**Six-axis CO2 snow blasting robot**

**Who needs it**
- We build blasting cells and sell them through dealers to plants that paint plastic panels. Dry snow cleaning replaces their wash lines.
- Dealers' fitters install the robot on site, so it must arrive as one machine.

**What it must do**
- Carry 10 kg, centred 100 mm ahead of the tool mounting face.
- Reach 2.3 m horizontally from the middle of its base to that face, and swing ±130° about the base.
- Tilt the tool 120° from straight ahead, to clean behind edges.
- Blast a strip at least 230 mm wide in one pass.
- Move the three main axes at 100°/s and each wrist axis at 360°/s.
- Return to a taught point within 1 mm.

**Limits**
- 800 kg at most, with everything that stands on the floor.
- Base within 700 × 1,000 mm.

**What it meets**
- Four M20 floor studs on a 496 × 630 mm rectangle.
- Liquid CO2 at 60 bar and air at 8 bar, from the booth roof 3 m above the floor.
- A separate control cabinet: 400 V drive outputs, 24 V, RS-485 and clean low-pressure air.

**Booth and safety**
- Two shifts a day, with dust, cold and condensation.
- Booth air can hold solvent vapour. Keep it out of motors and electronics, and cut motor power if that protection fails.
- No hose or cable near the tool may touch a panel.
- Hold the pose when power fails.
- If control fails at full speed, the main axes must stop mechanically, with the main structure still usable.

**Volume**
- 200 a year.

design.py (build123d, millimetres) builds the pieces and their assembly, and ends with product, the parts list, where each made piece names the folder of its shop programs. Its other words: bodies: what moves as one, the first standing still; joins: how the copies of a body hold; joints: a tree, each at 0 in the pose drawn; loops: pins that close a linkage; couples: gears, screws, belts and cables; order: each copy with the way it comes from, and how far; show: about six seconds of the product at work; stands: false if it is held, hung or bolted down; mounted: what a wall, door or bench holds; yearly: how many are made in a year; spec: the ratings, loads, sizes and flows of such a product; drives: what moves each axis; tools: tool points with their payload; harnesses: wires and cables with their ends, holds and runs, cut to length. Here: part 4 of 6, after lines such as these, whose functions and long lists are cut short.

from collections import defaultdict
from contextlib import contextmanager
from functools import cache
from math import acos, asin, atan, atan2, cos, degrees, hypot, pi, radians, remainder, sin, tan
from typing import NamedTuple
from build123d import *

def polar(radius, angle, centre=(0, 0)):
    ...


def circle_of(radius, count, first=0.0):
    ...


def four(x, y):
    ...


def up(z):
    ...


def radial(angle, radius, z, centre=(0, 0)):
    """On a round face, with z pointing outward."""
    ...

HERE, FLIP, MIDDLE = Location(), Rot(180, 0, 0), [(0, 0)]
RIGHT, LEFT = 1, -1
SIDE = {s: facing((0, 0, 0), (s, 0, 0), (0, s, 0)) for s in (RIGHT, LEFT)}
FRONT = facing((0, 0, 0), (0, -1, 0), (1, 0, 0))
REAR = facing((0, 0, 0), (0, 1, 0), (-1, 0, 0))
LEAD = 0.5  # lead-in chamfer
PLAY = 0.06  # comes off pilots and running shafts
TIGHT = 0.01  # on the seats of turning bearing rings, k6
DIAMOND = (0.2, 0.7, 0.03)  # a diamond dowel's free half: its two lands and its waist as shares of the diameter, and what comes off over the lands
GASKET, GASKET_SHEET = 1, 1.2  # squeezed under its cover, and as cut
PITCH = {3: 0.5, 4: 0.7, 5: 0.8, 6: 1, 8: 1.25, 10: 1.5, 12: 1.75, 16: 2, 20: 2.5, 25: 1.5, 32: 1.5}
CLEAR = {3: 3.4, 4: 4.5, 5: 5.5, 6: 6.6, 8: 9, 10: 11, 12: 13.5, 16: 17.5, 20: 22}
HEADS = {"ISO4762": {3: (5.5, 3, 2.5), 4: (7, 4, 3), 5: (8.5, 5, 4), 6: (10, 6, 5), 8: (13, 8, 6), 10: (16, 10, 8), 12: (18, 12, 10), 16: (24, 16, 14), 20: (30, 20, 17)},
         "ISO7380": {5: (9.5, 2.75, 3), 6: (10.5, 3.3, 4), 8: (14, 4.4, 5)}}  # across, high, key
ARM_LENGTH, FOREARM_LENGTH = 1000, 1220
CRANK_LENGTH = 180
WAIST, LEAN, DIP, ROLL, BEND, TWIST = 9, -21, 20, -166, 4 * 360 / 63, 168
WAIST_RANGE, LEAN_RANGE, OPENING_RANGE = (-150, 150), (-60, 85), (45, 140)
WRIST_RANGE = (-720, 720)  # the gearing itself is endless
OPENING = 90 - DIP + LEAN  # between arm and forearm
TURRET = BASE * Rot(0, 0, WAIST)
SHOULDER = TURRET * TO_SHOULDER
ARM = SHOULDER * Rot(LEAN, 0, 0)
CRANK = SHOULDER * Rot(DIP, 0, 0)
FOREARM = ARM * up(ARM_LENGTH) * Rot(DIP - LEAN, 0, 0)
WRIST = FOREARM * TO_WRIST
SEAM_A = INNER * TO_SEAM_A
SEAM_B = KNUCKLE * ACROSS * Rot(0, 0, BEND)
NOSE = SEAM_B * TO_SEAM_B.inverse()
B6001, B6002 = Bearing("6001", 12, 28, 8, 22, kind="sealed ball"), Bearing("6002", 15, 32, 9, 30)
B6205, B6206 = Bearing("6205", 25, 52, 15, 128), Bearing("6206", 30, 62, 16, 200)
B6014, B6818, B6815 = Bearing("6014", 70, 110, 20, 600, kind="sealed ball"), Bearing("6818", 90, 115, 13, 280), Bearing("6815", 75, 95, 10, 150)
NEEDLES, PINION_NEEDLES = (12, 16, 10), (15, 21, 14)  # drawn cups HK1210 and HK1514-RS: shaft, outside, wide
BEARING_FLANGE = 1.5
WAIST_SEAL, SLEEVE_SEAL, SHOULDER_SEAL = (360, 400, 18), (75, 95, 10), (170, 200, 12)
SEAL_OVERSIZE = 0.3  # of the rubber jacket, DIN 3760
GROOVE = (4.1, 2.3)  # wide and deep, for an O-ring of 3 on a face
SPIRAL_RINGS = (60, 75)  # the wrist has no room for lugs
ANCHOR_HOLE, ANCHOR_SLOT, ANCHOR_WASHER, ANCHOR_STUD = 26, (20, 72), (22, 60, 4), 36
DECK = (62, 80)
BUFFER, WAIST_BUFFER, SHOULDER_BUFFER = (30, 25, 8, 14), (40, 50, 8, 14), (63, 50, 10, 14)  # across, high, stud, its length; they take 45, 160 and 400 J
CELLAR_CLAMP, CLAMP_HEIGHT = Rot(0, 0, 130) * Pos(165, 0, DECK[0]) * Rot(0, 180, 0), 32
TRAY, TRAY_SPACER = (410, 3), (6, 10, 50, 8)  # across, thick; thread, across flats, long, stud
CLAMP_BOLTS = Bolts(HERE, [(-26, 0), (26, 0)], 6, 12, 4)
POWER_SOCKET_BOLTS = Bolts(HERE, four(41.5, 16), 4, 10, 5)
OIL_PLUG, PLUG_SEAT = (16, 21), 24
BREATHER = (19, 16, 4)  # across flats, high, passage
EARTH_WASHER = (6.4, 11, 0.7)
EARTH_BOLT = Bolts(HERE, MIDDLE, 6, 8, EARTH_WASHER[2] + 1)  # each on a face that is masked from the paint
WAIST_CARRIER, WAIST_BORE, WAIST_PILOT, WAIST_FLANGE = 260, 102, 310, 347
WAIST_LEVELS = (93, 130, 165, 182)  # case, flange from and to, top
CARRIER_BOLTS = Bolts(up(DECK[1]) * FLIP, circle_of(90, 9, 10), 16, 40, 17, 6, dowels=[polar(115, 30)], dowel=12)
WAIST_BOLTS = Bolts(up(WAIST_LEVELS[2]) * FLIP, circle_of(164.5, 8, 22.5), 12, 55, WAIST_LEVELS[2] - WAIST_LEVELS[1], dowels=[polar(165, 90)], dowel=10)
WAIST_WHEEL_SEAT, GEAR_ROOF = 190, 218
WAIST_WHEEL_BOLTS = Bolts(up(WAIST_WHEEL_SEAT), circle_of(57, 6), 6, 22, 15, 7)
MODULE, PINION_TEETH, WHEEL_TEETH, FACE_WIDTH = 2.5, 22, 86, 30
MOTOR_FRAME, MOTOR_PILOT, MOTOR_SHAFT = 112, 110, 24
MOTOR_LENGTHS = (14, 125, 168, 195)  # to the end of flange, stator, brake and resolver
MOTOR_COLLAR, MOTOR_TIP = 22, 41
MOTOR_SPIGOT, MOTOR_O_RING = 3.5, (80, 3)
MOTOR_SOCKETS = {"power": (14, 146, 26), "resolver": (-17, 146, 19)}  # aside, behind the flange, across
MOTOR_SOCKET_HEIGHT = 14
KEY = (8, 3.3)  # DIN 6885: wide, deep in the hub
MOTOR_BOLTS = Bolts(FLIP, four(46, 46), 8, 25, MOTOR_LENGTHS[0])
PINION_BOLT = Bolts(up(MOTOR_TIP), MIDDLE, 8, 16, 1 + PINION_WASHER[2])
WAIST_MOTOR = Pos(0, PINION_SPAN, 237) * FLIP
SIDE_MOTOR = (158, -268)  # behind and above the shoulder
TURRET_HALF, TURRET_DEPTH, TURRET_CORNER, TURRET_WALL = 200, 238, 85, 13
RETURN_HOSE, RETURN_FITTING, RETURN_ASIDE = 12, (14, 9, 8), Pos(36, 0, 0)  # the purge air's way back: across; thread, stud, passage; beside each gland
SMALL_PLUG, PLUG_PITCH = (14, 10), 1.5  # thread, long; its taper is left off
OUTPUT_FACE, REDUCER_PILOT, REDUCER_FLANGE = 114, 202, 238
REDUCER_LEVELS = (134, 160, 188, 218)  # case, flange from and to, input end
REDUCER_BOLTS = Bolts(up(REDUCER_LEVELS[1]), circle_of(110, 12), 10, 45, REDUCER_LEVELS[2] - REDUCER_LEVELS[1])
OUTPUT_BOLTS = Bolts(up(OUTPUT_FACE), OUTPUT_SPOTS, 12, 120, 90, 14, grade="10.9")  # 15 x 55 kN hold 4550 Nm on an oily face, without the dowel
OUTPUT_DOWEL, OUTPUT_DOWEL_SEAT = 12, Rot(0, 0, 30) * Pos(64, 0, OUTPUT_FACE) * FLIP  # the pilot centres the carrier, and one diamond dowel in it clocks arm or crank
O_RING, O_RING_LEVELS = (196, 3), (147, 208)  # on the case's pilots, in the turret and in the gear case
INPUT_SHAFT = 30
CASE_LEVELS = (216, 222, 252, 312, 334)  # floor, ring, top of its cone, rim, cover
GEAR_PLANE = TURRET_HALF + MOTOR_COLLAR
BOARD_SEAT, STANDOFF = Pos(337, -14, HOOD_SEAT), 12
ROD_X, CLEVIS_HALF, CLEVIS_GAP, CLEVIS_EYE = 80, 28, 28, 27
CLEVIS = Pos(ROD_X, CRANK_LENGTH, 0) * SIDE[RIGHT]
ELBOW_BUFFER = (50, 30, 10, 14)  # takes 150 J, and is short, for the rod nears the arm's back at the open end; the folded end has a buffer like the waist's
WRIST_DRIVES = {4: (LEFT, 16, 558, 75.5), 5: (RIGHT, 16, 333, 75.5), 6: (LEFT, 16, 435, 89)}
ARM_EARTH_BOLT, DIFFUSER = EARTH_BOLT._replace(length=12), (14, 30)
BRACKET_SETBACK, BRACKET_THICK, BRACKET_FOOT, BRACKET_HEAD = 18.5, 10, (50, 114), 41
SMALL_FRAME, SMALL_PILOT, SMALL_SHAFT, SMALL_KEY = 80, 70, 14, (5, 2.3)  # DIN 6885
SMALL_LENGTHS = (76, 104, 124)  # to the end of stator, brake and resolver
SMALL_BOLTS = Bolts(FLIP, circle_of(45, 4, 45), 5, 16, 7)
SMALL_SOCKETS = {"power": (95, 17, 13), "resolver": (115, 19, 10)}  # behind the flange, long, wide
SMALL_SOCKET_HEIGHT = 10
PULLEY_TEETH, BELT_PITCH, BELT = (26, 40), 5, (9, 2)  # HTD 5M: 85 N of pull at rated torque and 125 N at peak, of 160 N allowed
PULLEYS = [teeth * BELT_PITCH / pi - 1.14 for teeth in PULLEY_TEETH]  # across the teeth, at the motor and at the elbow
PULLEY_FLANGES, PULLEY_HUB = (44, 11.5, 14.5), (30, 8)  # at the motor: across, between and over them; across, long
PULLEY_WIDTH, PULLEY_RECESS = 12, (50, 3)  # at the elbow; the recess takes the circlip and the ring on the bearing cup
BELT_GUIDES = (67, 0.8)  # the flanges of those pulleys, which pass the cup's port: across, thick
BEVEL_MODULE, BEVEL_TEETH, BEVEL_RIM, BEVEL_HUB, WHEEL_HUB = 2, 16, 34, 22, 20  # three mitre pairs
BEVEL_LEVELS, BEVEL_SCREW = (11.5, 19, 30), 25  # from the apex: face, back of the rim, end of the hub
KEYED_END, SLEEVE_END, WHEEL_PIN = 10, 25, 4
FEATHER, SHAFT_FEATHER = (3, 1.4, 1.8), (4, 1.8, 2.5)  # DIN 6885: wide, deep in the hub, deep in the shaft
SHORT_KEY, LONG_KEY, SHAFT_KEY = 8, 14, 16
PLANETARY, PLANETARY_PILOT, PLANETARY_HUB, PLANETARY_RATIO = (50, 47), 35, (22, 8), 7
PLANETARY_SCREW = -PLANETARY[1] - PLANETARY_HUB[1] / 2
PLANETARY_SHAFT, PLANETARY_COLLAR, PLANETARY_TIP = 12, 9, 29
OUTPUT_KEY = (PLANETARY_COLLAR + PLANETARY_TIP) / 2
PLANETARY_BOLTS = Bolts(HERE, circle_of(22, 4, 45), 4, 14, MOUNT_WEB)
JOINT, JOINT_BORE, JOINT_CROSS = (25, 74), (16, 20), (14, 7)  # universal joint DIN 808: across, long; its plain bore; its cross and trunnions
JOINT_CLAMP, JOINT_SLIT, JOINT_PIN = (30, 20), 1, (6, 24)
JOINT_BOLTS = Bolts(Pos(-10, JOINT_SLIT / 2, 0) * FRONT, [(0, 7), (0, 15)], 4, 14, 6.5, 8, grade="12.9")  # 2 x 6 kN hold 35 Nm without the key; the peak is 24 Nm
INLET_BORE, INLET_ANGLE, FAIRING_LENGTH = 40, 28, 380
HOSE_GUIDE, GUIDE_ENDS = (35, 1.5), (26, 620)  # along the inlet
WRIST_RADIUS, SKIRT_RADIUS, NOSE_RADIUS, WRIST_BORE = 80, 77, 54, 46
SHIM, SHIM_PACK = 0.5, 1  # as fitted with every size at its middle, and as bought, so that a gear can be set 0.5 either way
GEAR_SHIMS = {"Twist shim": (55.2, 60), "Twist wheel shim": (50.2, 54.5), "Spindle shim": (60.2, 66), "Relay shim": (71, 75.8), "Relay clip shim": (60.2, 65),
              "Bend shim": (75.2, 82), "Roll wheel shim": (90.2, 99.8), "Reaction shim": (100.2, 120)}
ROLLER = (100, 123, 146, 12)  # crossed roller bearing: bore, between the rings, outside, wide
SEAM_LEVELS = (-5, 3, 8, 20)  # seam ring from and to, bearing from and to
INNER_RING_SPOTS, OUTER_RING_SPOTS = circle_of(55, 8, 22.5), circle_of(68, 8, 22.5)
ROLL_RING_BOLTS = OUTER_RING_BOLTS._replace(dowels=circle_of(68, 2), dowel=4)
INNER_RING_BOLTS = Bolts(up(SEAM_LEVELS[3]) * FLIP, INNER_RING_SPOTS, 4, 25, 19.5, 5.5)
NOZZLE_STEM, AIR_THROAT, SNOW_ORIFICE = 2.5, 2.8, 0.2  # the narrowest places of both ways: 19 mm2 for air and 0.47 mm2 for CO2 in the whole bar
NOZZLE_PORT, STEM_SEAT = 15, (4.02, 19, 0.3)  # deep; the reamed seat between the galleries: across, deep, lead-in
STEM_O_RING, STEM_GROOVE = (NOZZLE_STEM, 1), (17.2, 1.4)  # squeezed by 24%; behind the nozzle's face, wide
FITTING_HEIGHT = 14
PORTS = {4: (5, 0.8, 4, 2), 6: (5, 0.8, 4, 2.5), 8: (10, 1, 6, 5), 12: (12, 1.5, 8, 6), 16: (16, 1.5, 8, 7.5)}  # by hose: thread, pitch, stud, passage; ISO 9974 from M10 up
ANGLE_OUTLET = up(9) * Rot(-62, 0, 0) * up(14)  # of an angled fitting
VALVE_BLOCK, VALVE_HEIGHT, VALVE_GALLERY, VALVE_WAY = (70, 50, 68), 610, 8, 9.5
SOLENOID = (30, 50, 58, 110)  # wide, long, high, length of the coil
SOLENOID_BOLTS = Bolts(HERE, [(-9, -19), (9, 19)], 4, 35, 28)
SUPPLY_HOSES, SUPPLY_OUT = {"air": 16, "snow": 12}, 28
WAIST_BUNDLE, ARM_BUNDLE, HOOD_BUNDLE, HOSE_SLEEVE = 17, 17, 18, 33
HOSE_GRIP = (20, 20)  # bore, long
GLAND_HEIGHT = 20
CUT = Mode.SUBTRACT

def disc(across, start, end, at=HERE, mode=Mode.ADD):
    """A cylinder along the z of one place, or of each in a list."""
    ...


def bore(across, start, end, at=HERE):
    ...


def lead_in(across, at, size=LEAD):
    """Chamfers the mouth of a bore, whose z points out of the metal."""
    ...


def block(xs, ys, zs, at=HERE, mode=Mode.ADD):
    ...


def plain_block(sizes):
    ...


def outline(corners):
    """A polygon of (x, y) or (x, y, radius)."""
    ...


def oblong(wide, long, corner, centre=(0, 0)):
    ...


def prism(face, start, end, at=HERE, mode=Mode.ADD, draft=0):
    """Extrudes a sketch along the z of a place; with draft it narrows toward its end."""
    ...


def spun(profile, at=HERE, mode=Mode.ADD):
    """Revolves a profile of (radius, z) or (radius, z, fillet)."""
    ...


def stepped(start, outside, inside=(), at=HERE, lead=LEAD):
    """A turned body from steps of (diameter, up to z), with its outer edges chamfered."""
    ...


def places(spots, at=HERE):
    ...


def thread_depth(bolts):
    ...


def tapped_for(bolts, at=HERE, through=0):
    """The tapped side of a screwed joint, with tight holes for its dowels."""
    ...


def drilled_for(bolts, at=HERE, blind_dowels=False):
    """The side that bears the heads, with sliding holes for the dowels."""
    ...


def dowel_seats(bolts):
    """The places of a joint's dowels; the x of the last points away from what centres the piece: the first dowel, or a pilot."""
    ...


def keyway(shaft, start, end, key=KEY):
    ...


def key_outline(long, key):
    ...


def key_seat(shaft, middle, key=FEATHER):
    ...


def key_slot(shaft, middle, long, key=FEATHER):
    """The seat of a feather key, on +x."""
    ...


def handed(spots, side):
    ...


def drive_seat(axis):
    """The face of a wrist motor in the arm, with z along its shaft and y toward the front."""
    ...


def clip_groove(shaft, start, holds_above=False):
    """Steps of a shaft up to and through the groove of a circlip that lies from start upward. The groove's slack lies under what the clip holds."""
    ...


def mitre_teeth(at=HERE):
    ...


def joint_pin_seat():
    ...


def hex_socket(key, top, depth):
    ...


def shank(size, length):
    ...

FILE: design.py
def make_screw(kind, size, length):
    across, high, key = HEADS[kind][size]
    with BuildPart() as screw:
        shank(size, length)
        if kind == "ISO7380":
            spun([(0, 0), (across / 2, 0), (across / 2, 0.2 * high), (0.33 * across, high, high / 2), (0, high)])
        else:
            spun([(0, 0), (across / 2, 0), (across / 2, 0.9 * high), (0.45 * across, high), (0, high)])
        hex_socket(key, high, 0.55 * high)
    return screw.part


def make_set_screw(size, length):
    with BuildPart() as screw:
        shank(size, length)
        hex_socket(size / 2, 0, max(2, size / 3))
    return screw.part


def make_dowel(across, length):
    with BuildPart() as dowel:
        stepped(0, [(across, length)], lead=across / 10)
    return dowel.part


def make_diamond_dowel(across):
    """Its lower half is pressed in. The upper half bears on two lands, at +y and -y, and so leaves the distance along x free."""
    land, waist, play = DIAMOND
    edge = across * (1 - land**2)**0.5 / 2
    half = [(land * across / 2, across), (land * across / 2, edge), (waist * across / 2, 0), (land * across / 2, -edge), (land * across / 2, -across)]
    with BuildPart() as dowel:
        stepped(0, [(across, across), (across - play, 2 * across)], lead=across / 10)
        for side in SIDE:
            prism(outline(handed(half + [(across, -across), (across, across)], side)), across, 2 * across, mode=CUT)
    return dowel.part


def make_ring(inside, outside, thick, lead=0):
    with BuildPart() as ring:
        stepped(0, [(outside, thick)], [(inside, thick)], lead=lead)
    return ring.part


def make_key(long, sizes=FEATHER):
    with BuildPart() as key:
        prism(key_outline(long, sizes), 0, sizes[0])
    return key.part


def make_reaction_shim():
    with BuildPart() as shim:
        add(make_ring(*GEAR_SHIMS["Reaction shim"], SHIM))
        bore(CLEAR[INNER_RING_BOLTS.size], 0, SHIM, places(INNER_RING_SPOTS))
    return shim.part


def hexagon(across, start, end):
    with BuildSketch(mode=Mode.PRIVATE) as sketch:
        RegularPolygon(across / 2, 6, major_radius=False)
    prism(sketch.face(), start, end)


def make_anchor_stud():
    with BuildPart() as anchor:
        shank(20, ANCHOR_STUD)
    return anchor.part


def make_anchor_nut():
    with BuildPart() as nut:
        hexagon(30, 0, 10)
        bore(20, 0, 10)
    return nut.part


def make_circlip(inside, thick, outside):
    with BuildPart() as clip:
        disc(outside, 0, thick)
        bore(inside, 0, thick)
        block((0, outside), (-inside / 12, inside / 12), (0, thick), mode=CUT)
    return clip.part


def make_lip_seal(inside, outside, wide):
    a, b, wall = inside / 2, (outside + SEAL_OVERSIZE) / 2, wide / 4
    with BuildPart() as seal:
        spun([(a + wall, 0), (b - LEAD, 0), (b, LEAD), (b, wide - LEAD), (b - LEAD, wide), (b - wall - LEAD, wide), (b - wall - LEAD, wall), (a + 1.6 * wall, wall), (a + wall, 3.4 * wall), (a, 3 * wall)])
    return seal.part


def make_o_ring(inside, cord):
    with BuildPart() as ring:
        Torus((inside + cord) / 2, cord / 2)
    return ring.part


def raceway(across, width, play):
    return [(across + 10 * play, 0.3 * width - play), (across + 2 + 2 * play, 0.7 * width + play), (across + 10 * play, width)]


def make_inner_ring(bearing):
    with BuildPart() as ring:
        stepped(0, raceway(bearing.bore + 0.32 * (bearing.outside - bearing.bore), bearing.width, 0), [(bearing.bore, bearing.width)], lead=0.3)
    return ring.part


def make_outer_ring(bearing):
    outside = [(bearing.flange, BEARING_FLANGE)] * bool(bearing.flange) + [(bearing.outside, bearing.width)]
    with BuildPart() as ring:
        stepped(0, outside, raceway(bearing.bore + 0.32 * (bearing.outside - bearing.bore), bearing.width, 0.02), lead=0.3)
    return ring.part

def make_roller_inner_ring():
    with BuildPart() as ring:
        stepped(0, raceway(ROLLER[1] - 1, ROLLER[3], 0), [(ROLLER[0], ROLLER[3])], up(SEAM_LEVELS[2]))
        drilled_for(INNER_RING_BOLTS)
    return ring.part


def make_roller_outer_ring():
    with BuildPart() as ring:
        stepped(0, [(ROLLER[2], ROLLER[3])], raceway(ROLLER[1] - 1, ROLLER[3], 0.03), up(SEAM_LEVELS[2]))
        drilled_for(ROLL_RING_BOLTS)
    return ring.part


def make_waist_reducer_carrier():
    start, _, _, top = WAIST_LEVELS
    with BuildPart() as carrier:
        stepped(DECK[1], [(WAIST_CARRIER - PLAY, start + 20), (WAIST_CARRIER - 20, top - 20), (WAIST_CARRIER - PLAY, top)], [(WAIST_BORE, start + 8), (WAIST_BORE - 12, 149.95), (WAIST_BORE, top)], lead=1)
        tapped_for(CARRIER_BOLTS)
    return carrier.part


def make_waist_reducer_case():
    start, lower, upper, top = WAIST_LEVELS
    with BuildPart() as case:
        stepped(start, [(WAIST_PILOT, lower), (WAIST_FLANGE, upper), (WAIST_PILOT - PLAY, top)], [(WAIST_CARRIER + 1, start + 20.05), (WAIST_CARRIER - 19.9, top - 20.05), (WAIST_CARRIER + 1, top)], lead=1)
        drilled_for(WAIST_BOLTS)
    return case.part


def make_waist_centre_gear():
    end = GEAR_ROOF + B6818.width
    with BuildPart() as gear:
        stepped(150, [(WAIST_BORE - 0.1, WAIST_LEVELS[3] + 0.5), (130, WAIST_WHEEL_SEAT), (B6818.bore, end)], [(80, end)])
        tapped_for(WAIST_WHEEL_BOLTS, through=8)
    return gear.part


def make_side_reducer_carrier():
    start, _, _, end = REDUCER_LEVELS
    across = SHOULDER_SEAL[0] - PLAY
    with BuildPart() as carrier:
        stepped(OUTPUT_FACE, [(across, start + 20), (across - 12, end - 20), (across, end)], [(20, 149.95), (INPUT_SHAFT + 8.1, end)], lead=1)
        drilled_for(OUTPUT_BOLTS)
        bore(OUTPUT_DOWEL - 0.02, -OUTPUT_DOWEL - 0.5, 0.5, OUTPUT_DOWEL_SEAT)
    return carrier.part


def make_side_reducer_case():
    start, lower, upper, end = REDUCER_LEVELS
    pilot, inside = REDUCER_PILOT - PLAY, SHOULDER_SEAL[0]
    near, far = ([(pilot, level - 2.1), (O_RING[0] + 1.2, level + 2.1)] for level in O_RING_LEVELS)
    with BuildPart() as case:
        stepped(start, [*near, (pilot, lower), (REDUCER_FLANGE, upper), *far, (pilot, end)], [(inside + 1, start + 20.05), (inside - 11.96, end - 20.05), (inside + 1, end)])
        drilled_for(REDUCER_BOLTS)
    return case.part


def shaft_key(shaft, start, end, key=KEY):
    block((0, shaft / 2 + key[1] - 0.3), (0.02 - key[0] / 2, key[0] / 2 - 0.02), (start, end))


def make_side_reducer_input():
    seat, clip = CASE_LEVELS[3] + GASKET, GEAR_PLANE + FACE_WIDTH + 10
    with BuildPart() as shaft:
        stepped(OUTPUT_FACE - B6002.width, [(B6002.bore + TIGHT, OUTPUT_FACE), (B6002.bore + 3, 150), (INPUT_SHAFT + 8, GEAR_PLANE),
                                            *clip_groove(INPUT_SHAFT, clip), (INPUT_SHAFT, seat), (B6205.bore + TIGHT, seat + B6205.width)])
        shaft_key(INPUT_SHAFT, GEAR_PLANE + 3, clip - 3)
    return shaft.part


def motor_section(start, end, inside):
    prism(oblong(MOTOR_FRAME, MOTOR_FRAME, 8), -start, -end)
    bore(28, -start, -end, places(four(50, 50)))
    bore(inside, -start, -end)


def make_main_stator():
    flange, stator, *_ = MOTOR_LENGTHS
    with BuildPart() as motor:
        motor_section(flange, stator, 30.1)
        prism(oblong(MOTOR_FRAME, MOTOR_FRAME, 8), -flange, 0)
        stepped(-1, [(MOTOR_PILOT - PLAY, MOTOR_SPIGOT)])
        bore(30.1, -flange, 4)
        bore(61, 6 - stator, -flange)
        drilled_for(MOTOR_BOLTS)
    return motor.part


def make_main_rotor():
    flange, stator, _, end = MOTOR_LENGTHS
    with BuildPart() as rotor:
        stepped(5 - end, [(30, 6.05 - stator), (60, -flange - 0.05), (30, MOTOR_COLLAR), (MOTOR_SHAFT, MOTOR_TIP)])
        shaft_key(MOTOR_SHAFT, MOTOR_COLLAR + 1, MOTOR_TIP - 1)
        tapped_for(PINION_BOLT)
    return rotor.part


def main_socket(kind):
    """The mouth of a main motor's socket."""
    aside, behind, _ = MOTOR_SOCKETS[kind]
    return Pos(MOTOR_FRAME / 2 + MOTOR_SOCKET_HEIGHT, aside, -behind) * SIDE[RIGHT]


def make_main_brake():
    with BuildPart() as brake:
        motor_section(*MOTOR_LENGTHS[1:3], 31)
        for kind, (_, _, across) in MOTOR_SOCKETS.items():
            disc(across, -MOTOR_SOCKET_HEIGHT, 0, main_socket(kind))
            bore(across - 4, -12, 0, main_socket(kind))
            disc(across - 10, -12, -0.5, main_socket(kind))
    return brake.part


def make_main_resolver():
    with BuildPart() as resolver:
        motor_section(*MOTOR_LENGTHS[2:], 31)
        disc(40, -MOTOR_LENGTHS[3], 3 - MOTOR_LENGTHS[3])
    return resolver.part


def small_section(start, end):
    prism(oblong(SMALL_FRAME, SMALL_FRAME, 6), -start, -end)
    bore(22, -start, -end, places(four(36, 36)))
    bore(16.06, -start, -end)


def small_socket(kind):
    return Pos(0, SMALL_FRAME / 2 + SMALL_SOCKET_HEIGHT, -SMALL_SOCKETS[kind][0]) * REAR


def add_small_socket(kind):
    _, long, wide = SMALL_SOCKETS[kind]
    block((-long / 2, long / 2), (-wide / 2, wide / 2), (-SMALL_SOCKET_HEIGHT, 0), small_socket(kind))
    block((1.3 - long / 2, long / 2 - 1.3), (1.3 - wide / 2, wide / 2 - 1.3), (-9.5, 0), small_socket(kind), CUT)


def make_wrist_stator():
    with BuildPart() as motor:
        small_section(SMALL_BOLTS.grip, SMALL_LENGTHS[0])
        prism(oblong(SMALL_FRAME, SMALL_FRAME, 6), -SMALL_BOLTS.grip, 0)
        stepped(-1, [(SMALL_PILOT - PLAY, 3)])
        bore(16.06, -SMALL_BOLTS.grip, 3)
        bore(43, 6 - SMALL_LENGTHS[0], -10)
        drilled_for(SMALL_BOLTS)
    return motor.part


def make_wrist_rotor():
    with BuildPart() as rotor:
        tip = BRACKET_SETBACK + PULLEY_FLANGES[2] / 2
        collar = tip - PULLEY_FLANGES[2] - PULLEY_HUB[1]
        stepped(5 - SMALL_LENGTHS[2], [(16, 6.05 - SMALL_LENGTHS[0]), (42, -10.05), (16, collar), (SMALL_SHAFT, tip)])
        shaft_key(SMALL_SHAFT, collar + 1, tip - 2, SMALL_KEY)
    return rotor.part


def make_wrist_brake():
    with BuildPart() as brake:
        small_section(*SMALL_LENGTHS[:2])
        add_small_socket("power")
    return brake.part


def make_wrist_resolver():
    with BuildPart() as resolver:
        small_section(*SMALL_LENGTHS[1:])
        disc(24, -SMALL_LENGTHS[2], 3 - SMALL_LENGTHS[2])
        add_small_socket("resolver")
    return resolver.part


def pulley_rim(which, wide):
    disc(PULLEYS[which], -wide / 2, wide / 2)
    bore(3.3, -wide, wide, places(circle_of(PULLEYS[which] / 2 - 0.55, PULLEY_TEETH[which])))


def pulley_screw(radius):
    return radial(0, radius, -(PULLEY_FLANGES[2] + PULLEY_HUB[1]) / 2)


def make_motor_pulley():
    (flange, between, over), (hub, long) = PULLEY_FLANGES, PULLEY_HUB
    with BuildPart() as pulley:
        pulley_rim(0, between)
        disc(flange, between / 2, over / 2, [HERE, FLIP])
        disc(hub, -over / 2 - long, 0)
        bore(SMALL_SHAFT, -over - long, over)
        keyway(SMALL_SHAFT, -over - long, over, SMALL_KEY)
        bore(4, 0, hub, pulley_screw(0))
        lead_in(SMALL_SHAFT, FLIP * up(over / 2 + long))
    return pulley.part


def make_elbow_pulley(shaft):
    half, (flange, thick) = PULLEY_WIDTH / 2, BELT_GUIDES
    with BuildPart() as pulley:
        pulley_rim(1, PULLEY_WIDTH)
        disc(flange, half - thick, half, [HERE, FLIP])
        bore(shaft, -half, half)
        bore(PULLEY_RECESS[0], half - PULLEY_RECESS[1], half)
        keyway(shaft, -half, half, FEATHER)
        lead_in(shaft, FLIP * up(half))
    return pulley.part


def belt_span(axis):
    _, behind, height, _ = WRIST_DRIVES[axis]
    return Vector(-behind, ARM_LENGTH - height)


def belt_outline(span, over):
    """Round the motor's pulley at the origin and the elbow's on +x."""
    small, large = (across / 2 + over for across in PULLEYS)
    angle = 90 + degrees(asin((large - small) / span))
    with BuildSketch() as sketch:
        with BuildLine():
            lower = ThreePointArc(polar(small, angle), (-small, 0), polar(small, -angle))
            upper = ThreePointArc(polar(large, -angle, (span, 0)), (span + large, 0), polar(large, angle, (span, 0)))
            Line(lower @ 1, upper @ 0)
            Line(upper @ 1, lower @ 0)
        make_face()
    return sketch.face()


def make_belt(axis):
    span, (wide, thick) = belt_span(axis).length, BELT
    with BuildPart() as belt:
        prism(belt_outline(span, thick), -wide / 2, wide / 2)
        prism(belt_outline(span, 0.02), -wide / 2, wide / 2, mode=CUT)
    return belt.part


def mitre_gear(shaft, hub):
    """The back cone keeps its heel clear of the next train's gear."""
    (face, back, end), pitch = BEVEL_LEVELS, BEVEL_MODULE * BEVEL_TEETH
    stepped(-end, [(hub, -back), (BEVEL_RIM, -face)], [(shaft, -face)], lead=0.3)
    spun([(pitch - back, -back), (pitch - face, -back), (pitch - face, -face)], mode=CUT)
    mitre_teeth()


def make_bevel_pinion():
    with BuildPart() as pinion:
        mitre_gear(KEYED_END, BEVEL_HUB)
        keyway(KEYED_END, -BEVEL_LEVELS[2], 0, FEATHER)
        bore(4, 0, BEVEL_HUB, up(-BEVEL_SCREW) * SIDE[RIGHT])
    return pinion.part


def make_bevel_wheel():
    with BuildPart() as wheel:
        mitre_gear(NEEDLES[0], WHEEL_HUB)
        bore(WHEEL_PIN, -WHEEL_HUB, WHEEL_HUB, up(-BEVEL_SCREW) * SIDE[RIGHT])
    return wheel.part


def make_planetary_case():
    (across, long), hub = PLANETARY, PLANETARY_HUB[0] + PLAY
    with BuildPart() as case:
        stepped(-long, [(across, 0), (PLANETARY_PILOT - PLAY, 4)], [(hub, -40), (28.5, -34), (hub, -26), (36.5, -10), (15 + PLAY, 4)])
        tapped_for(PLANETARY_BOLTS)
    return case.part


def make_planetary_input():
    across, long = PLANETARY_HUB
    with BuildPart() as hub:
        stepped(-PLANETARY[1] - long, [(across, -39.95), (28, -34.05), (across, -26.5)], [(KEYED_END, -26.5)])
        keyway(KEYED_END, -PLANETARY[1] - long, -26.5, FEATHER)
        bore(4, 0, across, up(PLANETARY_SCREW) * SIDE[RIGHT])
    return hub.part


def make_planetary_output():
    with BuildPart() as shaft:
        stepped(-25.95, [(36, -10.05), (15, PLANETARY_COLLAR), (PLANETARY_SHAFT, PLANETARY_TIP)])
        key_slot(PLANETARY_SHAFT, OUTPUT_KEY, SHAFT_KEY, SHAFT_FEATHER)
    return shaft.part


def joint_fork(at):
    """Cuts the two ears of a yoke, whose hub lies below the joint's centre."""
    (across, _), (cross, trunnion) = JOINT, JOINT_CROSS
    block((-cross / 2, cross / 2), (-across, across), (-11, across), at, CUT)
    for side in SIDE:
        block((-across, across), (side * (cross / 2 - 1), side * across), (-11, across), at, CUT)
    bore(trunnion, -across, across, at * SIDE[RIGHT])


def make_clamp_yoke():
    (across, long), (hub, deep) = JOINT, JOINT_CLAMP
    with BuildPart() as yoke:
        stepped(0, [(hub, deep), (across, long / 2 + JOINT_CROSS[1])])
        joint_fork(up(long / 2))
        bore(PLANETARY_SHAFT, 0, deep + 1)
        lead_in(PLANETARY_SHAFT, FLIP)
        keyway(PLANETARY_SHAFT, 0, deep + 1, SHAFT_FEATHER)
        block((-hub, 0), (-JOINT_SLIT / 2, JOINT_SLIT / 2), (0, deep), mode=CUT)
        block((-hub, 0), (-hub, hub), (deep - JOINT_SLIT, deep), mode=CUT)
        drilled_for(JOINT_BOLTS)
        tapped_for(JOINT_BOLTS, through=hub / 2)
    return yoke.part


def make_pinned_yoke():
    (across, long), (journal, deep) = JOINT, JOINT_BORE
    with BuildPart() as yoke:
        stepped(long / 2 - JOINT_CROSS[1], [(across, long)])
        joint_fork(up(long / 2) * FLIP * Rot(0, 0, 90))
        bore(journal, long - deep, long)
        lead_in(journal, up(long))
        bore(JOINT_PIN[0], -1, across, joint_pin_seat())
    return yoke.part


def make_joint_cross():
    (across, long), (body, trunnion) = JOINT, JOINT_CROSS
    with BuildPart() as cross:
        block(*[(-body / 2, body / 2)] * 2, (-5, 5), up(long / 2))
        disc(trunnion, 1 - across / 2, across / 2 - 1, [up(long / 2) * SIDE[RIGHT], up(long / 2) * FRONT])
    return cross.part


def make_buffer():
    across, high, stud, length = BUFFER
    with BuildPart() as buffer:
        shank(stud, length)
        spun([(0, 0), (across / 2, 0), (across / 2, high, 4), (0, high)])
    return buffer.part


def make_plated_buffer(sizes):
    """A steel plate is bonded to each end, and spreads the blow."""
    across, high, stud, length = sizes
    with BuildPart() as buffer:
        shank(stud, length)
        stepped(0, [(across, 4), (across - 1, high - 4), (across, high)])
    return buffer.part


def make_lifting_eye():
    with BuildPart() as eye:
        shank(16, 27)
        spun([(0, 0), (17.5, 0), (17.5, 7), (9, 14), (0, 14)])
        with Locations(up(33) * SIDE[RIGHT]):
            Torus(24.5, 7)
    return eye.part


def make_plug(thread, head):
    with BuildPart() as plug:
        shank(thread, 10)
        stepped(0, [(head, 3)])
        hex_socket(thread // 2, 3, 7)
    return plug.part


def make_breather():
    flats, high, passage = BREATHER
    with BuildPart() as plug:
        shank(OIL_PLUG[0], 10)
        stepped(0, [(OIL_PLUG[1], 2), (flats - 1, high)])
        hexagon(flats, 2, high / 2)
        bore(passage, -10, high - 2)
        bore(passage - 1, -flats, flats, up(high - passage) * FRONT)
    return plug.part


def make_grease_nipple():
    with BuildPart() as nipple:
        shank(6, 6)
        hexagon(7, 0, 3)
        spun([(0, 1), (2.5, 3), (0, 3)], mode=CUT)
    return nipple.part


def make_purge_diffuser():
    across, long = DIFFUSER
    with BuildPart() as diffuser:
        shank(6, 10)
        hexagon(across, 0, 5)
        stepped(4, [(across - 1, long - 8), (across - 3, long)])
    return diffuser.part


def make_return_fitting():
    thread, long, passage = RETURN_FITTING
    with BuildPart() as fitting:
        shank(thread, long)
        stepped(0, [(RETURN_HOSE + 7, FITTING_HEIGHT - 3), (RETURN_HOSE + 4, FITTING_HEIGHT)])
        hex_socket(passage, FITTING_HEIGHT, FITTING_HEIGHT + long)
    return fitting.part


def make_gland(thread, cable):
    with BuildPart() as gland:
        shank(thread, 8)
        hexagon(thread + 4, 0, 5)
        spun([(0, 5), (thread / 2 + 1, 5), (thread / 2 + 1, GLAND_HEIGHT, 3), (0, GLAND_HEIGHT)])
        bore(cable, -9, GLAND_HEIGHT)
    return gland.part


def make_cable_clamp():
    with BuildPart() as clamp:
        block((-34, 34), (-10, 10), (0, CLAMP_BOLTS.grip))
        prism(outline([(-17, 0), (17, 0), (17, CLAMP_HEIGHT + 17, 14), (-17, CLAMP_HEIGHT + 17, 14)]), -10, 10, FRONT)
        bore(WAIST_BUNDLE, -10, 10, up(CLAMP_HEIGHT) * FRONT)
        drilled_for(CLAMP_BOLTS)
    return clamp.part


def make_power_socket():
    with BuildPart() as socket:
        prism(oblong(93, 43, 4), 0, POWER_SOCKET_BOLTS.grip)
        prism(oblong(73, 43, 4), 0, 29)
        prism(oblong(64, 34, 3), -12, 0)
        prism(oblong(66, 36, 3), 14, 29, mode=CUT)
        drilled_for(POWER_SOCKET_BOLTS)
    return socket.part


def make_panel_socket(thread, passage):
    with BuildPart() as socket:
        shank(thread, 12)
        hexagon(thread + 4, 0, 4)
        stepped(3, [(thread + 3, 22)], [(thread - 2, 22)])
        if passage:
            bore(passage, -12, 4)
    return socket.part


def make_standoff(thread, across, long, stud):
    with BuildPart() as standoff:
        shank(thread, stud)
        hexagon(across, 0, long)
        bore(thread, long - 2 * thread - 2, long)
    return standoff.part


def make_flanged_unit(sizes, bolts):
    """A bought box with two ears: the battery pack, the purge unit."""
    wide, long, high = sizes
    with BuildPart() as unit:
        prism(oblong(wide, long, 4), 0, high)
        prism(oblong(wide - 10, long + 26, 4), 0, bolts.grip)
        drilled_for(bolts)
    return unit.part


def make_solenoid_valve():
    wide, long, high, coil = SOLENOID
    with BuildPart() as valve:
        plain_block((wide, long, SOLENOID_BOLTS.grip))
        block((-wide / 2, wide / 2), (long / 2, long / 2 + 30), (4, high))
        disc(wide + 4, long / 2 + 30, long / 2 + coil, up(high / 2) * REAR)
        block((-12, 12), (coil - 30, coil), (high / 2, high + 4))
        bore(VALVE_WAY, 0, 17, places([(0, -VALVE_GALLERY), (0, VALVE_GALLERY)]))
        block((-4, 4), (-VALVE_GALLERY, VALVE_GALLERY), (6, 16), mode=CUT)
        drilled_for(SOLENOID_BOLTS)
    return valve.part


def make_fitting(hose):
    """The supply's fittings take a spanner; the small ones are round, and their passage is the socket for a hexagon key."""
    thread, _, long, passage = PORTS[hose]
    with BuildPart() as fitting:
        shank(thread, long)
        stepped(0, [(max(hose + 4.5, thread + 4), FITTING_HEIGHT - 3), (hose + 3, FITTING_HEIGHT)])
        if hose in SUPPLY_HOSES.values():
            hexagon(thread + 5 + (thread > 12), 0, 6)
            bore(passage, -long, FITTING_HEIGHT)
        else:
            hex_socket(passage, FITTING_HEIGHT, FITTING_HEIGHT + long)
    return fitting.part


def make_angled_fitting(hose):
    thread, _, long, passage = PORTS[hose]
    with BuildPart() as fitting:
        shank(thread, long)
        stepped(0, [(thread + 3.5, hose / 2 + 12)])
        hexagon(thread + 4, 0, 3)
        disc(hose + 3.5, -14, 0, ANGLE_OUTLET)
        bore(passage + 0.6, -long, 12)
        bore(passage, -14, 0, ANGLE_OUTLET)
    return fitting.part


def make_nozzle():
    """Liquid CO2 comes down the stem to the orifice at its tip; jacket air passes round it, through a ring-shaped throat. An O-ring on the stem's head seals between the block's two galleries."""
    (seat, deep, _), (ring, wide) = STEM_SEAT, STEM_GROOVE
    with BuildPart() as nozzle:
        shank(8, 6)
        spun([(0, 0), (6, 0), (6, 13), (3.5, 19), (0, 19)])
        spun([(0, -6), (2.3, -6), (2.3, 10), (AIR_THROAT / 2, 13), (AIR_THROAT / 2, 14), (1.7, 19), (0, 19)], mode=CUT)
        block((-3, 3), (-0.4, 0.4), (0, 8))
        stepped(0.2 - deep, [(seat - PLAY, -ring - wide / 2), (NOZZLE_STEM, wide / 2 - ring), (seat - PLAY, -NOZZLE_PORT - 0.5), (NOZZLE_STEM, 18)], lead=0)
        bore(1, -deep, 17)
        bore(SNOW_ORIFICE, 17, 18)
    return nozzle.part


def make_hose_grip():
    """Squeezed between the spindle and the hoses, it keeps their twist and pull off the distributor's fittings."""
    inside, long = HOSE_GRIP
    return make_ring(inside, WRIST_BORE + 1, long, 1.5)


def make_inlet_grommet():
    with BuildPart() as grommet:
        stepped(6, [(INLET_BORE + 0.8, 56)], [(HOSE_SLEEVE, GUIDE_ENDS[0]), (HOSE_GUIDE[0] - 0.8, 56)])  # squeezed in the casting and on the guide
    return grommet.part


# ---- Parts list
ORANGE, BLACK, GREY = "#f4621f paint", "#16171a paint", "#6d7268 paint"
MADE = {
    ("ductile iron", BLACK): ["Foot", "Crank"],
    ("ductile iron", ORANGE): ["Turret", "Right gear case", "Left gear case"],
    ("aluminium A356", ORANGE): ["Right gear cover", "Left gear cover", "Turret lid", "Hood", "Elbow housing", "Elbow cap", "Forearm"],
    ("aluminium A356", BLACK): ["Vertical arm", "Inner housing", "Middle housing", "Nose housing"],
    ("mild steel S235", GREY): ["Floor plate"],
    ("mild steel S235", BLACK): ["Socket plate", "Stop block", "Zero plate", "Rod eye", "Rod tube"],
    ("mild steel S235", "zinc steel"): ["Cable bridge", "Bearing retainer", "Gearbox lid", "Stop pin"],
    ("structural steel S355", "steel"): ["Shaft hub", "Shaft tube"],
    ("stainless steel 304", "stainless steel"): ["Shaft guard", "Tool flange"],
    ("steel C45", "steel"): ["Cable sleeve", "Idler pin", "Link pin", "Pin spacer", "Long input shaft", "Short input shaft", "Stub shaft"],
    ("steel C45", ORANGE): ["Elbow pivot"],
    ("steel C45", "blackened steel"): ["Inner seam ring", "Outer seam ring", "Nose ring", "Bearing cup"],
    ("case-hardening steel 16MnCr5", "steel"): ["Motor pinion", "Idler wheel", "Input wheel", "Waist wheel", "Roll pinion", "Bend pinion", "Twist pinion", "Roll wheel", "Bend wheel", "Twist wheel",
                                       "Bend tube", "Twist tube", "Relay gear", "Bend gear", "Reaction gear", "Spindle", "Pulley sleeve", "Cross shaft"],
    ("phosphor bronze", "bronze"): ["Long thrust sleeve", "Short thrust sleeve"],
    ("aluminium 5052-H32", BLACK): ["Arm cover", "Hatch"],
    ("aluminium 6061-T6", ORANGE): ["Hood plate"],
    ("aluminium 6061-T6", "aluminium"): ["Low motor bracket", "Elbow gearbox", "Wrist adapter", "Pinion carrier", "Tool plate", "Tool beam", "Bar cheek", "Distributor",
                                         "Near reducer mount", "Far reducer mount", "Hose guide", "Guide hanger", "Hose plate", "Valve block", "Supply clamp", "Clamp cap"],
    ("acetal (POM)", "black plastic"): ["Hose comb", "Comb jaw", "Liner bush", "Wear sleeve", "Cable tray"],
    ("brass C360", "brass"): ["Jet block"],
    ("rubber NBR", "black rubber"): ["Socket gasket", "Gear gasket", "Lid gasket", "Hood gasket", "Arm gasket", "Hatch gasket", "Cap gasket", "Gearbox gasket", "Cellar gasket"],
    ("FR4", "green"): ["Measuring board"],
}
PIECES = {name: {"folder": name.lower().replace(" ", "_"), "material": material, "finish": finish} for (material, finish), names in MADE.items() for name in names}


def point(at, *offset):
    return [round(value, 3) for value in (at * Pos(*offset)).position]


def way(at, direction=(0, 0, 1)):
    return [round(value, 6) for value in (at * Pos(direction)).position - at.position]


def threads(size, length, seats=(HERE,), male=False, pitch=0):
    return [{"male": male, "d": size, "pitch": pitch or PITCH[size], "from": point(seat), "to": point(seat, 0, 0, -length)} for seat in seats]


def stud(size, length, pitch=0):
    return threads(size, length, male=True, pitch=pitch)


def holes_of(bolts, length=0):
    return threads(bolts.size, length or thread_depth(bolts), places(bolts.spots, bolts.face))


def buy(name, what, grams, material="steel", finish=None, **more):
    PIECES[name] = {"bought": what, "grams": grams, "material": material, "finish": finish or material, **more}
    return name


def standard(name, what, finish="zinc steel"):
    PIECES[name] = {"bought": what, "finish": finish}
    return name


WAIST_REDUCER = "hollow cycloidal reducer RV-200C 34.86:1 with main bearings"
SIDE_REDUCER = "cycloidal reducer RV-160N 81:1 with main bearings"
MAIN_MOTOR = "AC servo motor 400 V 2.5 kW 8 Nm 3000 rpm (6000 at most) with shaft oil seal, 24 V brake, resolver and thermistor"
WRIST_MOTOR = "AC servo motor 400 V 0.75 kW 2.4 Nm 3000 rpm (5000 at most) with 24 V brake, resolver and thermistor"
WRIST_REDUCER = "planetary gearbox size 50, 7:1, 19 Nm (34 Nm to accelerate), 3 arcmin, keyed input hub 10 mm, keyed output shaft 12 mm"
UNIVERSAL_JOINT = "universal joint DIN 808 W 25x74, sealed needle bearings without play, 30 Nm, clamp hub 12 with keyway, bore 16 with pin hole"
SEAM_BEARING = "crossed roller bearing 100x146x12 with mounting holes"
SNOW_NOZZLE = "two-substance CO2 snow nozzle M8, orifice 0.2 mm, with an EPDM seal on its stem"
buy("Waist reducer case", WAIST_REDUCER, 23000)
buy("Waist reducer carrier", WAIST_REDUCER, 31000, threads=holes_of(CARRIER_BOLTS))
buy("Waist centre gear", WAIST_REDUCER, 1600, threads=holes_of(WAIST_WHEEL_BOLTS, 7.5))
buy("Side reducer case", SIDE_REDUCER, 8500)
buy("Side reducer carrier", SIDE_REDUCER, 13600)
buy("Side reducer input", SIDE_REDUCER, 1200)
buy("Main stator", MAIN_MOTOR, 5600, finish="black paint")
buy("Main rotor", MAIN_MOTOR, 2700, threads=holes_of(PINION_BOLT))
buy("Main brake", MAIN_MOTOR, 1600, finish="black paint")
buy("Main resolver", MAIN_MOTOR, 500, "aluminium", "black paint")
buy("Wrist stator", WRIST_MOTOR, 1600, finish="black paint")
buy("Wrist rotor", WRIST_MOTOR, 700)
buy("Wrist brake", WRIST_MOTOR, 650, finish="black paint")
buy("Wrist resolver", WRIST_MOTOR, 200, "aluminium", "black paint")
buy("Roller inner ring", SEAM_BEARING, 360)
buy("Roller outer ring", SEAM_BEARING, 430)
buy("Bevel pinion", "hardened mitre gear module 2, 16 teeth, bore 10 with keyway", 60, threads=threads(4, 4.5, [radial(0, BEVEL_HUB / 2, -BEVEL_SCREW)]))
buy("Bevel wheel", "hardened mitre gear module 2, 16 teeth, bore 12 with pin hole", 55)
buy("Planetary case", WRIST_REDUCER, 380, threads=holes_of(PLANETARY_BOLTS))
buy("Planetary input", WRIST_REDUCER, 70, threads=threads(4, 4.5, [radial(0, PLANETARY_HUB[0] / 2, PLANETARY_SCREW)]))
buy("Planetary output", WRIST_REDUCER, 150)
buy("Clamp yoke", UNIVERSAL_JOINT, 110, threads=holes_of(JOINT_BOLTS))
buy("Joint cross", UNIVERSAL_JOINT, 20)
buy("Pinned yoke", UNIVERSAL_JOINT, 80)
buy("Buffer", "polyurethane stop buffer 30x25 with M8 stud", 35, "rubber", "yellow plastic", threads=stud(*BUFFER[2:]))
for _name, _sizes, _grams in (("Waist buffer", WAIST_BUFFER, 150), ("Elbow buffer", ELBOW_BUFFER, 190), ("Shoulder buffer", SHOULDER_BUFFER, 360)):
    buy(_name, "polyurethane stop buffer {}x{} with steel end plates and M{} stud".format(*_sizes), _grams, "rubber", "black rubber", threads=stud(*_sizes[2:]))
buy("Lifting eye", "eye bolt DIN 580 M16", 280, finish="zinc steel", threads=stud(16, 27))
buy("Oil plug", "screw plug DIN 908 M16x1.5 with seal", 22, finish=ORANGE, threads=stud(16, 10, 1.5))
buy("Breather", "breather plug M16x1.5 with oil baffle, sintered filter and seal", 30, "brass", threads=stud(16, 10, 1.5))
buy("Small plug", "taper screw plug DIN 906 M14x1.5", 9, finish=ORANGE, threads=stud(14, 10, 1.5))
buy("Test plug", "blanking plug M25x1.5 with seal", 8, "PA6", "black plastic", threads=stud(25, 10))
buy("Turret gland", "cable gland M32x1.5", 35, "PA6", "grey plastic", threads=stud(32, 8))
buy("Hood gland", "cable gland M32x1.5 with reducing seal", 35, "PA6", "grey plastic", threads=stud(32, 8))
buy("Arm gland", "potted cable gland M32x1.5", 80, "brass", "nickel", threads=stud(32, 8))
buy("Grease nipple", "flush grease nipple DIN 3405 A M6", 2, finish="zinc steel", threads=stud(6, 6))
buy("Earth washer", "serrated lock washer DIN 6798 A 6.4", 0.4, finish="zinc steel")
buy("Purge diffuser", "sintered air diffuser with push-in fitting for 6 mm hose, on an M6 stud", 20, "brass", threads=stud(6, 10))
buy("Cable clamp", "cushioned cable clamp 17 mm", 30, "PA6", "black plastic")
buy("Power socket", "heavy-duty socket 10B, 42 pins + PE, 400 V 10 A, in bulkhead housing", 190, "aluminium", "grey paint")
buy("Signal socket", "M23 panel socket, 12 pins", 45, "brass", "nickel", threads=stud(20, 12, 1.5))
buy("Purge inlet", "bulkhead push-in fitting M12 for 6 mm hose, with a bleed nozzle", 20, "brass", "nickel", threads=stud(12, 12, 1.5))
buy("Standoff", "hexagon spacer M3x12, male and female", 3, "brass", threads=stud(3, 6) + threads(3, 8, [up(STANDOFF)]))
buy("Tray spacer", "hexagon spacer M6x50, male and female", 32, finish="zinc steel", threads=stud(6, TRAY_SPACER[3]) + threads(6, 14, [up(TRAY_SPACER[2])]))
buy("Return fitting", "straight push-in fitting M14x1.5 for 12 mm hose, with seal", 22, "brass", "nickel", threads=stud(*RETURN_FITTING[:2], PLUG_PITCH))
buy("Battery pack", "lithium battery pack 7.2 V 17 Ah, two D cells, with protection and thermistor", 240, "ABS", "blue plastic")
buy("Purge unit", "purge outlet valve 20 mbar with spark arrester, pressure and flow switch 24 V 0.5 W, with face seal", 220, "aluminium")
buy("Solenoid valve", "2/2 pilot-operated solenoid valve DN10 24 V 8 W 100 bar, flange mounted, with face seals and encapsulated coil Ex mb IIC T4 for zone 1", 650, finish="black plastic")
buy("Nozzle", SNOW_NOZZLE, 15, "stainless steel", threads=stud(8, 6))
buy("Nozzle O-ring", SNOW_NOZZLE, 0.01, "rubber EPDM", "black rubber")
buy("Inlet grommet", "stepped rubber bush 33/35x40x50", 20, "rubber", "black rubber")
buy("Hose grip", "slit rubber cable bush 20x47x20", 32, "rubber NBR", "black rubber")
buy("Needle bearing", "drawn cup needle roller bearing HK1210 12x16x10", 5)
buy("Pinion bearing", "drawn cup needle roller bearing HK1514-RS 15x21x14, with seal", 13)
buy("Grease ring", "steel sealing washer with NBR lip 32x52x1.5", 8)
buy("Access plug", "rubber blanking plug 16x8", 2, "rubber NBR", "black rubber")
buy(f"Pulley {SMALL_SHAFT}", f"timing pulley HTD {PULLEY_TEETH[0]}-5M-09 with flanges and hub, bore {SMALL_SHAFT} with keyway", 150, threads=threads(4, 5.5, [pulley_screw(PULLEY_HUB[0] / 2)]))
for _shaft, _grams in ((KEYED_END, 225), (SLEEVE_END, 195)):
    buy(f"Pulley {_shaft}", f"timing pulley HTD 5M, {PULLEY_TEETH[1]} teeth, {PULLEY_WIDTH} wide over two flanges of {BELT_GUIDES[0]}, recessed, bore {_shaft} with keyway", _grams)


# ---- Fitting: each call places copies on a body and adds their step to the order of assembly
# Screws and set screws go in with threadlocker; plugs, fittings, nozzles and screws in holes that open into oil or purge air with thread sealant;
# the pinion carrier and the seam rings lie on flange sealant.
# The seals' lips and the bearing rings without TIGHT or SNUG are drawn at their seats' sizes, and get their grip from their makers' tolerances
PLACED, BODIES = defaultdict(list), defaultdict(list, base=[])
JOINS, JOINTS, COUPLES, LOOPS, ORDER = [], [], [], [], []
BENCHES, EARTHS = [ORDER], {}


def copies(name, shape):
    return [at * shape for at in PLACED[name]]


def place(name, body, at):
    PLACED[name].append(at)
    BODIES[body].append(f"{name}-{len(PLACED[name])}")
    return BODIES[body][-1]


def step(names, at=HERE, travel=0):
    """What is put comes from so far along the z of a place, or by a list of moves in that place's axes."""
    if isinstance(travel, list):
        BENCHES[-1].append({"put": names, "path": [way(at, move) for move in travel]})
    elif travel:
        BENCHES[-1].append({"put": names, "from": way(at if travel > 0 else at * FLIP), "travel": abs(travel)})
    else:
        BENCHES[-1].append({"put": names})

def put(name, body, at, travel=0, **joins):
    """Fits one copy, or one at each place of a list; press="Foot-1" and the like name its joins."""
    seats = at if isinstance(at, list) else [at]
    names = [place(name, body, seat) for seat in seats]
    step(names, seats[0], travel)
    JOINS.extend([copy, other, kind] for copy in names for kind, other in joins.items())
    return names[0]


@contextmanager
def group(name, at=HERE, travel=0):
    """A sub-assembly that is built aside and then fitted as one."""
    BENCHES.append([])
    yield
    steps = BENCHES.pop()
    BENCHES[-1].append({"group": name, "steps": steps})
    step([f"@{name}"], at, travel)


def screws(bolts, body, at, finish="zinc steel", aside=()):
    """Aside are the moves by which they get clear where something stands above their holes."""
    travel = bolts.length + bolts.sunk + 1
    size = f"M{bolts.size}x{bolts.length} {bolts.grade}".strip()
    name = f"{'Painted screw' if finish == ORANGE else 'Screw'} {size}{' button head' * (bolts.kind == 'ISO7380')}"
    put(standard(name, f"{bolts.kind} {size}", finish), body, places(bolts.spots, at * bolts.face * up(bolts.grip)), [(0, 0, travel), *aside] if aside else travel)


def dowel(across, long=0):
    size = f"{across}x{long or 2 * across}"
    return standard(f"Dowel {size}", f"ISO2338 {size}", "steel")


def diamond_dowel(across):
    size = f"{across}x{2 * across}"
    return buy(f"Diamond dowel {size}", f"hardened diamond dowel pin {size} without collar, shank m6, relieved head f7", round(across**3 / 105, 1))


def dowels(bolts, body, at, into, slotted=False):
    """The dowel that only keeps the piece from turning is a diamond one, unless it enters a slot."""
    for number, seat in enumerate(dowel_seats(bolts), 1):
        put((diamond_dowel if number == len(bolts.dowels) and not slotted else dowel)(bolts.dowel), body, at * seat * up(-bolts.dowel), 2 * bolts.dowel, press=into)


def set_screw(size, length, body, tip):
    put(standard(f"Set screw M{size}x{length}", f"ISO4026 M{size}x{length}", "blackened steel"), body, tip * up(length), length + 6)


def feather_key(shaft, middle, long, body, at, key=FEATHER):
    put(buy(f"Key {long}", f"parallel key DIN 6885 A {key[0]}x{key[0]}x{long}", round(key[0]**2 * long / 135, 1)), body, at * key_seat(shaft, middle, key), 5)


def key_screw(body, at):
    """A set screw that bears on the key of a shaft's end."""
    set_screw(4, 4, body, at * key_seat(KEYED_END, 0) * up(FEATHER[0]))


def gear_shim(name, body, at, travel):
    inside, outside = GEAR_SHIMS[name]
    put(buy(name, f"laminated shim ring {inside}x{outside}, {SHIM_PACK} thick in leaves of 0.025, peeled to fit", round((outside**2 - inside**2) / 325)), body, at, travel)


def circlip(shaft, body, at, travel, on):
    what = f"spiral circlip without lugs, for a DIN 471 groove on {shaft}" if shaft in SPIRAL_RINGS else f"circlip DIN 471 {shaft}"
    put(buy(f"Circlip {shaft}", what, round(shaft**2 / 270, 1), "spring steel", "blackened steel", flexible=True), body, at, travel, snap=on)


def lip_seal(sizes, body, at, travel, into):
    size = "x".join(map(str, sizes))
    put(buy(f"Lip seal {size}", f"rotary lip seal FKM {size}", round((sizes[1]**2 - sizes[0]**2) * sizes[2] / 1000), "rubber FKM", "black rubber"), body, at, travel, press=into)


def o_ring(ring, body, at, travel, **joins):
    size = "{}x{}".format(*ring)
    put(standard(f"O-ring {size}", f"ORING {size}", "black rubber"), body, at, travel, **joins)


def face_ring(ring, body, face, travel=10):
    """An O-ring in its groove under a face."""
    o_ring(ring, body, face * up(-GROOVE[1] / 2), travel)


def earth_stud(name, body, at, bolt=EARTH_BOLT):
    put("Earth washer", body, at, 10)
    screws(bolt, body, at)
    EARTHS[name] = BODIES[body][-1], at * up(EARTH_WASHER[2])


def bearing(kind, at, travel, inner, outer):
    """Inner and outer are each ring's body and the copy into which it is pressed."""
    what = f"{kind.kind} bearing {kind.name} {kind.bore}x{kind.outside}x{kind.width}"
    rings = []
    for ring, share, (body, seat) in (("inner", 0.4, inner), ("outer", 0.6, outer)):
        rings.append(place(buy(f"Bearing {kind.name} {ring} ring", what, round(share * kind.grams)), body, at))
        if seat:
            JOINS.append([rings[-1], seat, "press"])
    step(rings, at, travel)


def hinge(name, on, moves, at, span=None, pose=0):
    JOINTS.append({"name": name, "type": "hinge", "on": on, "moves": moves, "at": point(at), "axis": way(at), **({"range": [end - pose for end in span]} if span else {})})


def geared(body, on, at, drive, between, span=None, **how):
    """A body on a hinge of its own that follows another joint."""
    hinge(body, on, body, at, span)
    COUPLES.append({"follows": body, "drive": drive, "between": between, **how})


def meshing(teeth, centre, mate_teeth, mate_angle=0, mate_centre=(0, 0)):
    """The angle at which a spur gear's teeth fall into the gaps of its mate."""
    toward = degrees(atan2(centre[1] - mate_centre[1], centre[0] - mate_centre[0]))
    return toward + 180 + 180 / teeth + (toward - mate_angle) * mate_teeth / teeth


def turned(angle):
    return Rot(0, 0, angle)


# ---- The six axes, and the parallelogram that drives the elbow from the turret
ROD = CRANK * Pos(ROD_X, CRANK_LENGTH, 0) * Rot(LEAN - DIP, 0, 0)
hinge("waist", "base", "turret", TURRET, WAIST_RANGE, WAIST)
hinge("shoulder", "turret", "arm", SHOULDER * SIDE[RIGHT], LEAN_RANGE, LEAN)
hinge("elbow", "arm", "forearm", FOREARM * SIDE[LEFT], OPENING_RANGE, OPENING)
hinge("roll", "forearm", "inner wrist", WRIST, WRIST_RANGE)
hinge("bend", "inner wrist", "middle wrist", SEAM_A, WRIST_RANGE)
geared("nose", "middle wrist", SEAM_B, "bend", ["Reaction gear-2", "Reaction gear-1"], WRIST_RANGE, ratio=1)
hinge("twist", "nose", "tool", NOSE, WRIST_RANGE)
hinge("crank", "turret", "crank", SHOULDER * SIDE[RIGHT])
hinge("rod", "crank", "rod", CRANK * CLEVIS)
LOOPS.append({"between": ["rod", "forearm"], "at": point(FOREARM * CLEVIS), "axis": way(FOREARM * CLEVIS)})
AXES = {1: "waist", 2: "shoulder", 3: "elbow", 4: "roll", 5: "bend", 6: "twist"}
DRIVEN = AXES | {6: "twist wheel"}  # the controller counts and limits motor 6 against the forearm, for the hoses' sake
SIDE_AXES = {LEFT: 2, RIGHT: 3}
MOTOR_SEATS = {1: TURRET * WAIST_MOTOR}
MOTOR_SEATS |= {axis: SHOULDER * SIDE[side] * Pos(side * SIDE_MOTOR[0], SIDE_MOTOR[1], TURRET_HALF) * turned(90 - 90 * side) for side, axis in SIDE_AXES.items()}
MOTOR_SEATS |= {axis: ARM * drive_seat(axis) for axis in WRIST_DRIVES}


def motor_part(axis, part):
    return f"Main {part}-{axis}" if axis < 4 else f"Wrist {part}-{axis - 3}"


def fit_main_motor(axis, shaft, drive, wheel):
    seat, rotor = MOTOR_SEATS[axis], f"{AXES[axis]} rotor"
    face_ring(MOTOR_O_RING, "turret", seat * up(MOTOR_SPIGOT) * FLIP, 270 if axis == 1 else 20)
    with group(f"{AXES[axis]} motor", seat, -310 if axis == 1 else -70):
        step([place("Main rotor", rotor, shaft)] + [place(name, "turret", seat) for name in ("Main stator", "Main brake", "Main resolver")])
        pinion = put("Motor pinion", rotor, shaft, 30)
        put(buy("Pinion washer", "shaft end washer 8.4x30x4", 20), rotor, shaft * up(MOTOR_TIP + 1), 20)
        screws(PINION_BOLT, rotor, shaft)
    screws(MOTOR_BOLTS, "turret", seat)
    geared(rotor, "turret", shaft * FLIP if axis < 3 else shaft, drive, [pinion, wheel], ratio=-WHEEL_TEETH / PINION_TEETH)
